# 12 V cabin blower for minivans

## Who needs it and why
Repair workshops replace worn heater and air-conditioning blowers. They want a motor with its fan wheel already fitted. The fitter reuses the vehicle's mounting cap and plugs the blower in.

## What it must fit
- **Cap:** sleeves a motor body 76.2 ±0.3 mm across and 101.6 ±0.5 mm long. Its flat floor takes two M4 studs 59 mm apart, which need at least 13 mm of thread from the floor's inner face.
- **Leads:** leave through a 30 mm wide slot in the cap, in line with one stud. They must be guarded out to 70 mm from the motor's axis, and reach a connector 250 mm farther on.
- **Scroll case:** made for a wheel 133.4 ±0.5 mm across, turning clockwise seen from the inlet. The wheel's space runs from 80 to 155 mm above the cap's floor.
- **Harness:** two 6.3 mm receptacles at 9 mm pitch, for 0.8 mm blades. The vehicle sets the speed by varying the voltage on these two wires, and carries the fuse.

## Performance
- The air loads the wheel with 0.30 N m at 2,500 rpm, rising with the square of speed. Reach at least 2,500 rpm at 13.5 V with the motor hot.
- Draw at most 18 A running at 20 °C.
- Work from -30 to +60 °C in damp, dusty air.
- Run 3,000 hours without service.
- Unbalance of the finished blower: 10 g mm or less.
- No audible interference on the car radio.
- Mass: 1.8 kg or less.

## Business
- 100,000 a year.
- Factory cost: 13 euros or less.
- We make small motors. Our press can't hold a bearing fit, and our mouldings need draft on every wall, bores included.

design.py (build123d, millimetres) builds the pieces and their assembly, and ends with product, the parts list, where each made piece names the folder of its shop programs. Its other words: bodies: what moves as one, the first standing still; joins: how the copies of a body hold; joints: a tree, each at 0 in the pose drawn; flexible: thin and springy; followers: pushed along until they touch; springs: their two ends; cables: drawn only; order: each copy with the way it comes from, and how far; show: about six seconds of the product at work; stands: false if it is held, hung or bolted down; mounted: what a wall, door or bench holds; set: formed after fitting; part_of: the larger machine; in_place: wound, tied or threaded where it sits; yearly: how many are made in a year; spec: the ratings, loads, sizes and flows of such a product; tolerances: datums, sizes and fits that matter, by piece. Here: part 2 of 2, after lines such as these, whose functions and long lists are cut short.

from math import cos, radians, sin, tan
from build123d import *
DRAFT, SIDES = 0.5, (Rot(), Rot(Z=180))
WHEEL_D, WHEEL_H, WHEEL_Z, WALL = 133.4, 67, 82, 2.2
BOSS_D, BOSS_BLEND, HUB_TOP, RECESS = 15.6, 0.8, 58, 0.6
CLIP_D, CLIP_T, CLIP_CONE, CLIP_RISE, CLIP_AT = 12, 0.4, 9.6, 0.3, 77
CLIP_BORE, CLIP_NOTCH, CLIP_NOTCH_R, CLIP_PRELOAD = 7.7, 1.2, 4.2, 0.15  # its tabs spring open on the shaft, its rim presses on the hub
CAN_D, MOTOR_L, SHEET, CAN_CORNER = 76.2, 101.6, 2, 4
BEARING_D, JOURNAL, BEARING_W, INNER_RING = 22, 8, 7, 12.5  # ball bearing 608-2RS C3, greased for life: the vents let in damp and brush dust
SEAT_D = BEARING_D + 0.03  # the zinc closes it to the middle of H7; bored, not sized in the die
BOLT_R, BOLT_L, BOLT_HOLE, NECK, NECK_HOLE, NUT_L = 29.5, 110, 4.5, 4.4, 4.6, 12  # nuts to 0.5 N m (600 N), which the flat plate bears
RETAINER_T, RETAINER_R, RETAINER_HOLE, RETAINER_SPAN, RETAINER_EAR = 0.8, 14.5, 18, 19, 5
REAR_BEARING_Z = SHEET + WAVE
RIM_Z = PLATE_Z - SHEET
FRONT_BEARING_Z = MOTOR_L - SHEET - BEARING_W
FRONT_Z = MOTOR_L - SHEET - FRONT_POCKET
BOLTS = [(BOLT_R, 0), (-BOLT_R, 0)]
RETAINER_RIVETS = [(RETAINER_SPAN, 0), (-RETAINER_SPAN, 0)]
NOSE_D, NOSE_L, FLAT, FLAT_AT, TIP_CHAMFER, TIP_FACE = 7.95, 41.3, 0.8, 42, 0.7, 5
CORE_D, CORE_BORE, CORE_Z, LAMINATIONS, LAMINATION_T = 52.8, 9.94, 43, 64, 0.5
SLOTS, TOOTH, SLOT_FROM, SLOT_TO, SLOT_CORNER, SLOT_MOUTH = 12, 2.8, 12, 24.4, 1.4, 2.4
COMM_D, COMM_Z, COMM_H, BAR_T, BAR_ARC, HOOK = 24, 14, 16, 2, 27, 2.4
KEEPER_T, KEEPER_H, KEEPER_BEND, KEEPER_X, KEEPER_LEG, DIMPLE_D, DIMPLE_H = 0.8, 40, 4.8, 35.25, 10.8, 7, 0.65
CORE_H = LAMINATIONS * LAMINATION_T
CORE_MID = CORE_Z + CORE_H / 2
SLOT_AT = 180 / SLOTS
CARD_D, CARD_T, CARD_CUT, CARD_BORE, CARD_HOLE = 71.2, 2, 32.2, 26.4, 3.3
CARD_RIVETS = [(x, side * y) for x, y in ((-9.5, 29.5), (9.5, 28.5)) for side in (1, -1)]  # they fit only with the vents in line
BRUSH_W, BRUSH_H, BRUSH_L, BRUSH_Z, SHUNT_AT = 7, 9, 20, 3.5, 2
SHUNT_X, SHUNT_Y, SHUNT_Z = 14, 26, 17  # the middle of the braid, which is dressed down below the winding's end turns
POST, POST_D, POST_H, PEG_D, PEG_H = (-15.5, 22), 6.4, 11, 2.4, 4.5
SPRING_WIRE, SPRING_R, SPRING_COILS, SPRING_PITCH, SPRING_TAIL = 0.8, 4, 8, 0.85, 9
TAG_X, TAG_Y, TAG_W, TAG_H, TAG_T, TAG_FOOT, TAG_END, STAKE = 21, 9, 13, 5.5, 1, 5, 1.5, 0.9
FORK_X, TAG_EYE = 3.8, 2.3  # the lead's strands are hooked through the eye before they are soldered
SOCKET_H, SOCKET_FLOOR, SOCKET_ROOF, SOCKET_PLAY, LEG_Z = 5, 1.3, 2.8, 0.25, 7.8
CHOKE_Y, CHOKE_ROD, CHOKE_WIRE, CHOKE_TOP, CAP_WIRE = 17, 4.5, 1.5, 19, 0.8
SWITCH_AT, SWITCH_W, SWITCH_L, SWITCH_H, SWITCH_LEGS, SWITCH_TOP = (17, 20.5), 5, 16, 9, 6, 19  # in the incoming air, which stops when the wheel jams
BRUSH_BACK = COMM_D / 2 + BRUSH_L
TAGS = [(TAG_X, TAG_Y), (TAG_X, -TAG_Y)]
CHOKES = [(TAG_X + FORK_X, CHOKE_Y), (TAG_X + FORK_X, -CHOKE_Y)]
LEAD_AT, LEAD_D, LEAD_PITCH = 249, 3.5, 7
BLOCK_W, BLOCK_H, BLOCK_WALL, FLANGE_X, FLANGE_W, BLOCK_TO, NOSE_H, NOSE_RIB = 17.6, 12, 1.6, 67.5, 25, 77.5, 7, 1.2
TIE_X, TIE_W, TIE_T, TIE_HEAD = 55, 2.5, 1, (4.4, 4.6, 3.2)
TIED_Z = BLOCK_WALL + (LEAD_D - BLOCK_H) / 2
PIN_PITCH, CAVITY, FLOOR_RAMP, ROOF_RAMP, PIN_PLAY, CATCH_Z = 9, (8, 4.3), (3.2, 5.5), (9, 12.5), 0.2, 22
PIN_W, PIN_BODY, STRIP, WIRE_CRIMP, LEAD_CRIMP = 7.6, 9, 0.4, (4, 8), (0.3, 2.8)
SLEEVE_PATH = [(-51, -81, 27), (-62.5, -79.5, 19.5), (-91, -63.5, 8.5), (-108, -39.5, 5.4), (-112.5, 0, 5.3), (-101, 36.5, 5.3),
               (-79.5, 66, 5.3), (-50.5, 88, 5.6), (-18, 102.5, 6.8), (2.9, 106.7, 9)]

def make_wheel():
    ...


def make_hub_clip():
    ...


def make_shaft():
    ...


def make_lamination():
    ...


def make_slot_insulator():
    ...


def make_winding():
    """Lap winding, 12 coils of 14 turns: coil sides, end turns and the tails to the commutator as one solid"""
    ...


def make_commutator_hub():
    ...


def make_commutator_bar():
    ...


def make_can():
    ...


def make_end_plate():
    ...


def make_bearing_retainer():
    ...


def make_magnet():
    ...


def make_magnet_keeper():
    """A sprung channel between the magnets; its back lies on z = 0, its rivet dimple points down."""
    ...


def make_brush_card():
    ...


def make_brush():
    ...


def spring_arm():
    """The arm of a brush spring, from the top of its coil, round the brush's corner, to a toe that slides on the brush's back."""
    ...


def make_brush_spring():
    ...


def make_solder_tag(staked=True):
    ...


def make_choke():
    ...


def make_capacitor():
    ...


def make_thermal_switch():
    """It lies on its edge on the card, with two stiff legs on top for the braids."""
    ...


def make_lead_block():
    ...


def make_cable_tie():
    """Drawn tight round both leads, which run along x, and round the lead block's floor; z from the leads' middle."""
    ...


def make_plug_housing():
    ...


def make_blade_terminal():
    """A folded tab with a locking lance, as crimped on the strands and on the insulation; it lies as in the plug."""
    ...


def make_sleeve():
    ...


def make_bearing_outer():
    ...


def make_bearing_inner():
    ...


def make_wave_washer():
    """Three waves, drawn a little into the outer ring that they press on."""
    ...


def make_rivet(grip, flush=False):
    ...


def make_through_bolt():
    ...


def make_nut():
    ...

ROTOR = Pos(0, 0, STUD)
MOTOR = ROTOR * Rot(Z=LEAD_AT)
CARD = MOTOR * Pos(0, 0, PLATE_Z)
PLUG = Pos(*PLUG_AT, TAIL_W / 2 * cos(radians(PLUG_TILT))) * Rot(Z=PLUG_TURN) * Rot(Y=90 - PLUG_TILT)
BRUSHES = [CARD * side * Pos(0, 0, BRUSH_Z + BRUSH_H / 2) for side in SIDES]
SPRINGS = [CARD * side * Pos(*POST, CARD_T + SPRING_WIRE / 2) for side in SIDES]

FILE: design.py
BEARINGS = [ROTOR * Pos(0, 0, z) for z in (FRONT_BEARING_Z, REAR_BEARING_Z)]

if __name__ == "__main__":
    lamination, insulator, bar, magnet, keeper = make_lamination(), make_slot_insulator(), make_commutator_bar(), make_magnet(), make_magnet_keeper()
    outer, inner, keeper_rivet = make_bearing_outer(), make_bearing_inner(), make_rivet(3, flush=True)
    rivet, card_rivet, bolt, nut = make_rivet(SHEET + RETAINER_T), make_rivet(SHEET + CARD_T), make_through_bolt(), make_nut()

    brush, spring, tag, choke, terminal = make_brush(), make_brush_spring(), make_solder_tag(), make_choke(), make_blade_terminal()
    assembly = Compound(children=[
        MOTOR * make_can(),  # Can-1
        MOTOR * make_end_plate(),  # End plate-1
        *[MOTOR * side * Pos(0, 0, CORE_MID) * magnet for side in SIDES],  # Magnet
        *[MOTOR * side * Pos(KEEPER_X, 0, CORE_MID) * Rot(Y=-90) * Rot(Z=90) * keeper for side in SIDES],  # Magnet keeper
        MOTOR * Pos(0, 0, FRONT_Z - RETAINER_T) * make_bearing_retainer(),  # Bearing retainer-1
        *[MOTOR * Pos(x, y, FRONT_Z + SHEET) * rivet for x, y in RETAINER_RIVETS],  # Rivet
        *[MOTOR * side * Pos(CAN_D / 2, 0, CORE_MID) * Rot(Y=90) * keeper_rivet for side in SIDES],  # Keeper rivet
        *[place * outer for place in BEARINGS],  # Bearing outer ring
        *[place * inner for place in BEARINGS],  # Bearing inner ring
        MOTOR * Pos(0, 0, SHEET) * make_wave_washer(),  # Wave washer-1
        *[MOTOR * Pos(x, y, FRONT_Z + SHEET) * bolt for x, y in BOLTS],  # Through bolt
        *[MOTOR * Pos(x, y, RIM_Z) * Rot(X=180) * nut for x, y in BOLTS],  # Spacer nut
        CARD * make_brush_card(),  # Brush card-1
        *[CARD * Pos(x, y, CARD_T) * card_rivet for x, y in CARD_RIVETS],  # Card rivet
        *[place * brush for place in BRUSHES],  # Brush
        *[place * spring for place in SPRINGS],  # Brush spring
        *[CARD * Pos(x, y + TAG_T / 2) * Rot(X=90) * tag for x, y in TAGS],  # Solder tag
        *[CARD * Pos(x, y) * side * choke for (x, y), side in zip(CHOKES, SIDES)],  # Choke
        CARD * Pos(TAG_X - FORK_X, 0, LEG_Z - (CHOKE_WIRE - CAP_WIRE) / 2) * make_capacitor(),  # Capacitor-1
        CARD * Pos(*SWITCH_AT, CARD_T) * make_thermal_switch(),  # Thermal switch-1
        CARD * Pos(0, 0, BLOCK_H / 2) * make_lead_block(),  # Lead block-1
        CARD * Pos(TIE_X, 0, BLOCK_H / 2 + TIED_Z) * make_cable_tie(),  # Cable tie-1
        ROTOR * Rot(Z=FLAT_AT) * make_shaft(),  # Shaft-1
        *[ROTOR * Pos(0, 0, CORE_Z + k * LAMINATION_T) * lamination for k in range(LAMINATIONS)],  # Lamination
        ROTOR * Pos(0, 0, CORE_Z) * insulator,  # Slot insulator-1
        ROTOR * Pos(0, 0, CORE_Z + CORE_H) * Rot(X=180) * insulator,  # Slot insulator-2
        ROTOR * Pos(0, 0, CORE_MID) * make_winding(),  # Winding-1
        ROTOR * Pos(0, 0, COMM_Z) * make_commutator_hub(),  # Commutator hub-1
        *[ROTOR * Pos(0, 0, COMM_Z) * place * bar for place in PolarLocations(0, SLOTS, SLOT_AT)],  # Commutator bar
        ROTOR * Pos(0, 0, WHEEL_Z) * make_wheel(),  # Wheel-1
        ROTOR * Pos(0, 0, WHEEL_Z + HUB_TOP - RECESS - CLIP_PRELOAD) * Rot(Z=CLIP_AT) * make_hub_clip(),  # Hub clip-1
        make_sleeve(),  # Sleeve-1
        PLUG * make_plug_housing(),  # Plug housing-1
        *[PLUG * Pos(s * PIN_PITCH / 2, 0, 0) * terminal for s in (-1, 1)],  # Blade terminal
    ])


def point(frame, *xyz):
    return [round(v, 3) for v in (frame * Pos(*xyz)).position]


def way(frame, *xyz):
    return [round(v, 4) for v in (frame * Pos(*xyz)).position - frame.position]


def copies(name, count):
    return [f"{name}-{k + 1}" for k in range(count)]


def lead(side, colour, bend):
    """A 2.5 mm2 lead: hooked and soldered in its tag's eye, past the through bolt, through block, tie and sleeve, and crimped in a blade."""
    path, mid = Spline(*SLEEVE_PATH), BLOCK_H / 2
    run = [(point(CARD, TAG_X, side * (TAG_Y - TAG_T / 2), LEG_Z), way(CARD, 0.5, -side, -0.2)),
           *[(point(CARD, x, side * y, mid + z), way(CARD, 1, 0, 0)) for x, y, z in (
               (BOLT_R, 5.2, 0), (TIE_X, LEAD_D / 2, TIED_Z), (FLANGE_X, LEAD_PITCH / 2, 0), (BLOCK_TO, LEAD_PITCH / 2, 0))],
           (bend, [-1, -0.2, -0.15]),
           *[(list(path @ u + Vector(0, 0, side * 0.52 * LEAD_D)), list(path % u)) for u in [k / 16 for k in range(16)]],
           *[(point(PLUG, -side * PIN_PITCH / 2, 0, z), way(PLUG, 0, 0, 1)) for z in (0, LEAD_CRIMP[1])]]
    return {"d": LEAD_D, "finish": f"{colour} plastic", "through": [["stator", *stop] for stop in run]}


def switch_link():
    """A short braid from the top of the first choke to the thermal switch."""
    x, y = SWITCH_AT
    return {"d": 1.6, "finish": "copper", "through": [
        ["stator", point(CARD, TAG_X + FORK_X, CHOKE_Y + (CHOKE_ROD + CHOKE_WIRE) / 2, CHOKE_TOP + 1), way(CARD, -1, -0.32, -0.26)],
        ["stator", point(CARD, x, y - SWITCH_LEGS / 2, SWITCH_TOP - 1), way(CARD, -1, -0.32, -0.26)]]}


def shunt(k):
    """The brush's own braid, welded to the thermal switch (1) or to the top of a choke (2), with slack for the brush's wear."""
    side = 1 if k == 1 else -1
    if k == 1:
        start = [point(CARD, SWITCH_AT[0], SWITCH_AT[1] + SWITCH_LEGS / 2, SWITCH_TOP - 1), way(CARD, -0.6, 0.8, -0.3)]
    else:
        start = [point(CARD, TAG_X + FORK_X, -CHOKE_Y - (CHOKE_ROD + CHOKE_WIRE) / 2, CHOKE_TOP + 1), way(CARD, -1, -0.5, -0.3)]
    return {"d": 1.6, "finish": "copper", "through": [
        ["stator", *start],
        ["stator", point(CARD, SHUNT_X, side * SHUNT_Y, SHUNT_Z), way(CARD, -1, side * 0.5, -0.1)],
        [f"brush {k}", point(BRUSHES[k - 1], 0, BRUSH_BACK - SHUNT_AT, BRUSH_H / 2), DOWN]]}


UP, DOWN = [0, 0, 1], [0, 0, -1]
STACK, BARS = copies("Lamination", LAMINATIONS), copies("Commutator bar", SLOTS)
COMMUTATOR = "hook commutator, 12 bars, 24 x 10 x 16"
BEARING = "sealed deep-groove ball bearing 608-2RS C3, 8 x 22 x 7"  # the tight journals take up part of its clearance

product = {
    "name": "Vehicle cabin blower motor with wheel",
    "yearly": 100000,
    "part_of": "vehicle heater case",
    "stands": False,
    # The vehicle's cap sleeves the can, seats on the spacer nuts 2 clear of the rear boss, and is nutted to 15 mm of stud
    "mounted": ["Can-1", *copies("Through bolt", 2)],
    "pieces": {
        "Wheel": {"folder": "wheel", "material": "PP-GF30", "finish": "black plastic"},
        "Hub clip": {"folder": "hub_clip", "material": "stainless spring steel 301", "finish": "stainless steel", "flexible": True},
        "Shaft": {"folder": "shaft", "material": "steel C45", "finish": "steel"},
        "Lamination": {"folder": "lamination", "material": "electrical steel M400-50A", "finish": "steel"},  # the strip comes insulated on both faces
        "Slot insulator": {"folder": "slot_insulator", "material": "PA6-GF30", "finish": "white plastic"},
        "Can": {"folder": "can", "material": "steel DC01", "finish": "zinc steel"},
        "End plate": {"folder": "end_plate", "material": "structural steel S355", "finish": "zinc steel"},  # cold-forming strip S355MC
        "Bearing retainer": {"folder": "bearing_retainer", "material": "galvanised steel DX51D", "finish": "zinc steel", "flexible": True},
        "Magnet keeper": {"folder": "magnet_keeper", "material": "steel C45", "finish": "blackened steel", "flexible": True},
        "Brush card": {"folder": "brush_card", "material": "PBT-GF30 V0", "finish": "black plastic"},
        "Brush spring": {"folder": "brush_spring", "material": "stainless spring steel 301", "finish": "stainless steel"},
        "Solder tag": {"folder": "solder_tag", "material": "brass C260", "finish": "tin", "set": True},
        "Lead block": {"folder": "lead_block", "material": "PA6", "finish": "black plastic"},
        "Plug housing": {"folder": "plug_housing", "material": "PBT-GF30", "finish": "#8a8a99 plastic"},
        "Blade terminal": {"bought": "tab terminal 6.3 x 0.8 with locking lance, wire and insulation crimp for 2.5 mm2, on reel",
                           "material": "phosphor bronze", "finish": "tin"},
        "Winding": {"bought": "enamelled copper wire 1.0 class 200, armature winding 12 V 200 W", "material": "copper", "finish": "copper", "grams": 194},  # only the wire is bought
        "Commutator hub": {"bought": COMMUTATOR, "material": "bakelite", "finish": "brown plastic"},
        "Commutator bar": {"bought": COMMUTATOR, "material": "copper", "finish": "copper"},
        "Magnet": {"bought": "ferrite arc magnet Y28H-2, Hcj 382 kA/m, 72.1 x 54 x 42", "material": "ferrite", "finish": "dark grey paint", "grams": 137},
        "Brush": {"bought": "copper-graphite brush 7 x 9 x 20 with shunt, 20 A", "material": "copper-graphite", "finish": "#4a3a34 paint", "grams": 4.5},
        "Choke": {"bought": "rod-core choke 2 uH 20 A", "material": "copper", "finish": "copper", "grams": 4},
        "Capacitor": {"bought": "axial suppression capacitor 470 nF 63 V", "finish": "yellow plastic", "grams": 0.5},
        "Thermal switch": {"bought": "bimetal thermal switch 20 A 16 V DC, opens at 130 C, self-resetting, insulated case 16 x 9 x 5",
                           "finish": "white plastic", "grams": 2},
        "Sleeve": {"bought": "PVC cable sleeving 10 x 0.4", "material": "PVC", "finish": "#202024 plastic", "flexible": True},
        "Cable tie": {"bought": "cable tie 2.5 x 100, heat stabilised", "material": "PA6", "finish": "black plastic"},
        "Bearing outer ring": {"bought": BEARING, "material": "bearing steel 100Cr6", "finish": "steel", "grams": 9},
        "Bearing inner ring": {"bought": BEARING, "material": "bearing steel 100Cr6", "finish": "steel", "grams": 3},
        "Wave washer": {"bought": "wave spring washer 21.3 x 17 x 0.3, 3 waves, 2.8 free, 60 N at 1.6", "material": "spring steel", "finish": "blackened steel", "flexible": True},
        "Rivet": {"bought": "RIVET 3x2.8"},
        "Keeper rivet": {"bought": "countersunk rivet 3 x 7, 90 degree head", "material": "cold-heading steel C10C", "finish": "zinc steel", "set": True},
        "Card rivet": {"bought": "RIVET 3x4", "material": "aluminium 1050-H14", "finish": "aluminium"},  # soft, so that setting it spares the card
        "Through bolt": {"bought": "through bolt M4 x 110, cup head with square neck", "material": "bolt steel 23MnB4", "finish": "zinc steel",
                         "threads": [{"male": True, "d": 4, "pitch": 0.7, "from": [0, 0, 32 - BOLT_L], "to": [0, 0, -BOLT_L]}]},

        "Spacer nut": {"bought": "hexagon coupling nut M4 x 12, pre-coated with thread lock", "material": "cold-heading steel C10C", "finish": "zinc steel",
                       "threads": [{"male": False, "d": 4, "pitch": 0.7, "from": [0, 0, 0], "to": [0, 0, NUT_L]}]},
    },
    "bodies": {
        "stator": ["Can-1"],
        "rotor": ["Shaft-1", *STACK, *copies("Slot insulator", 2), "Winding-1", "Commutator hub-1", *BARS,
                  *copies("Bearing inner ring", 2), "Wheel-1", "Hub clip-1"],
        "brush 1": ["Brush-1"],
        "brush 2": ["Brush-2"],
    },
    "joins": [
        *[[copy, "Shaft-1", "press"] for copy in (*STACK, "Commutator hub-1", *copies("Bearing inner ring", 2), "Wheel-1", "Hub clip-1")],
        *[[*pair, "press"] for pair in zip(STACK, STACK[1:])],  # pegs in pits
        *[["Winding-1", copy, "tie"] for copy in copies("Slot insulator", 2)],
        *[["Winding-1", copy, "weld"] for copy in BARS],
        *[[copy, "Can-1", "glue"] for copy in copies("Magnet", 2)],  # heat-resistant acrylic; the keepers press them home while it sets
        ["Lead block-1", "Can-1", "press"],
        ["Cable tie-1", "Lead block-1", "tie"],
        ["Thermal switch-1", "Brush card-1", "glue"],
        *[join for k in (1, 2) for join in (
            [f"Solder tag-{k}", "Brush card-1", "stake"], [f"Choke-{k}", f"Solder tag-{k}", "solder"], [f"Choke-{k}", "Brush card-1", "glue"],
            ["Capacitor-1", f"Solder tag-{k}", "solder"], [f"Blade terminal-{k}", "Plug housing-1", "snap"])],
    ],
    "joints": [
        {"name": "spin", "type": "hinge", "on": "stator", "moves": "rotor", "at": point(ROTOR, 0, 0, CORE_MID), "axis": DOWN},
        # A new brush can lift 1.5 off the commutator; as it wears it also feeds 10 the other way
        *[{"name": f"feed {k}", "type": "slide", "on": "stator", "moves": f"brush {k}", "at": point(place, 0, BRUSH_BACK, 0),
           "axis": way(place, 0, 1, 0), "range": [0, 1.5]} for k, place in enumerate(BRUSHES, 1)],
    ],
    "followers": [{"joint": f"feed {k}", "between": [f"Brush-{k}", *BARS], "toward": -1} for k in (1, 2)],
    "springs": [{"copy": f"Brush spring-{k}", "from": [f"brush {k}", point(place, *spring_arm() @ 1)],
                 "to": ["stator", point(place, SPRING_R, -SPRING_TAIL, 0)]} for k, place in enumerate(SPRINGS, 1)],
    "cables": [lead(1, "#d8304c", [-41, -81.5, 31]), lead(-1, "black", [-43, -80, 27.5]), switch_link(), shunt(1), shunt(2)],

    "order": [
        {"group": "card", "steps": [
            {"put": ["Brush card-1"]},
            *[{"put": put, "from": UP, "travel": 30} for put in (copies("Solder tag", 2), copies("Choke", 2), ["Capacitor-1"], ["Thermal switch-1"])]]},
        {"group": "lead entry", "steps": [{"put": ["Lead block-1"]}, {"put": ["Cable tie-1"], "in_place": "tied"}]},
        {"group": "brush end", "steps": [
            {"put": ["End plate-1"]},
            *[{"put": put, "from": UP, "travel": 30} for put in (["Wave washer-1"], ["@card"], copies("Card rivet", 4), ["@lead entry"])]]},
        {"group": "core", "steps": [{"put": STACK[:1]}, *[{"put": [copy], "from": UP, "travel": 5} for copy in STACK[1:]]]},  # in the die
        {"group": "field", "steps": [
            {"put": ["Can-1"]},
            {"put": ["Bearing outer ring-1", "Bearing inner ring-1"], "from": DOWN, "travel": 100},
            {"put": ["Bearing retainer-1"], "from": DOWN, "travel": 100},
            {"put": copies("Rivet", 2), "from": UP, "travel": 20},
            {"put": copies("Magnet", 2), "from": DOWN, "travel": 80},  # magnetised once riveted in, so that plus on red turns the wheel clockwise
            *[{"put": [f"Magnet keeper-{k}"], "path": [way(MOTOR * side, -20, 0, 0), [0, 0, -85]]} for k, side in enumerate(SIDES, 1)],
            *[{"put": [f"Keeper rivet-{k}"], "from": way(MOTOR * side, 1, 0, 0), "travel": 15} for k, side in enumerate(SIDES, 1)]]},
        {"put": ["Shaft-1"]},
        {"put": ["@core"], "from": UP, "travel": 105},
        {"put": ["Slot insulator-2"], "from": UP, "travel": 90},
        {"put": ["Slot insulator-1"], "from": DOWN, "travel": 65},
        {"put": ["Commutator hub-1", *BARS], "from": DOWN, "travel": 35},
        {"put": ["Winding-1"], "in_place": "wound"},  # then welded, varnished, skimmed and balanced
        {"put": ["Bearing outer ring-2", "Bearing inner ring-2"], "from": DOWN, "travel": 20},
        {"put": ["@brush end"], "from": DOWN, "travel": 40},  # its boxes still empty; from here the work stays upright in its nest until the can is on
        *[step for k, place in enumerate(BRUSHES, 1) for step in (
            {"put": [f"Brush-{k}"], "from": way(place, 0, 1, 0), "travel": 30},
            {"put": [f"Brush spring-{k}"], "path": [[0, 0, POST_H - CARD_T + 0.3], way(place, 0, 30, 0)]})],
        {"put": ["@field"], "from": UP, "travel": 140},  # a sleeve presses on the front inner ring; an anvil backs the shaft through the end plate
        {"put": copies("Through bolt", 2), "from": UP, "travel": 120},
        {"put": copies("Spacer nut", 2), "from": DOWN, "travel": 30},
        {"put": ["Sleeve-1"], "in_place": "threaded"},
        {"put": copies("Blade terminal", 2), "from": way(PLUG, 0, 0, 1), "travel": 20},  # crimped on the leads
        {"put": ["Plug housing-1"], "from": way(PLUG, 0, 0, 1), "travel": 28},
        {"put": ["Wheel-1"], "from": UP, "travel": 70},
        {"put": ["Hub clip-1"], "from": UP, "travel": 20},  # then run on the balancer and trimmed to 8.5 g mm, with up to three clips on the blades if it needs any
    ],
    "tolerances": {"Shaft": {"features": [{"at": [JOURNAL / 2, 0, z + BEARING_W / 2], "size": [0, 0.007]}  # tight in the inner rings
                                          for z in (REAR_BEARING_Z, FRONT_BEARING_Z)]},
                   **{name: {"features": [{"at": [SEAT_D / 2, 0, z], "size": [-0.006, 0.006]}]}  # H7 under 8 to 12 um of zinc
                      for name, z in (("Can", MOTOR_L - 2 * SHEET), ("End plate", REAR_BEARING_Z + 1))}},
    "show": [{"move": {"spin": 90}, "seconds": 1.5}, {"move": {"spin": 1440}, "seconds": 4.5, "steady": True}],
    "spec": {"volts": 12, "watts": 200, "rpm": 3050, "grams": 1600, "use": "vehicle", "celsius": [-30, 60],  # watts and rpm cold, while the vehicle charges at 13.5 V
             "loads": [{"joint": "spin", "newton_metres": 0.45}]},
}
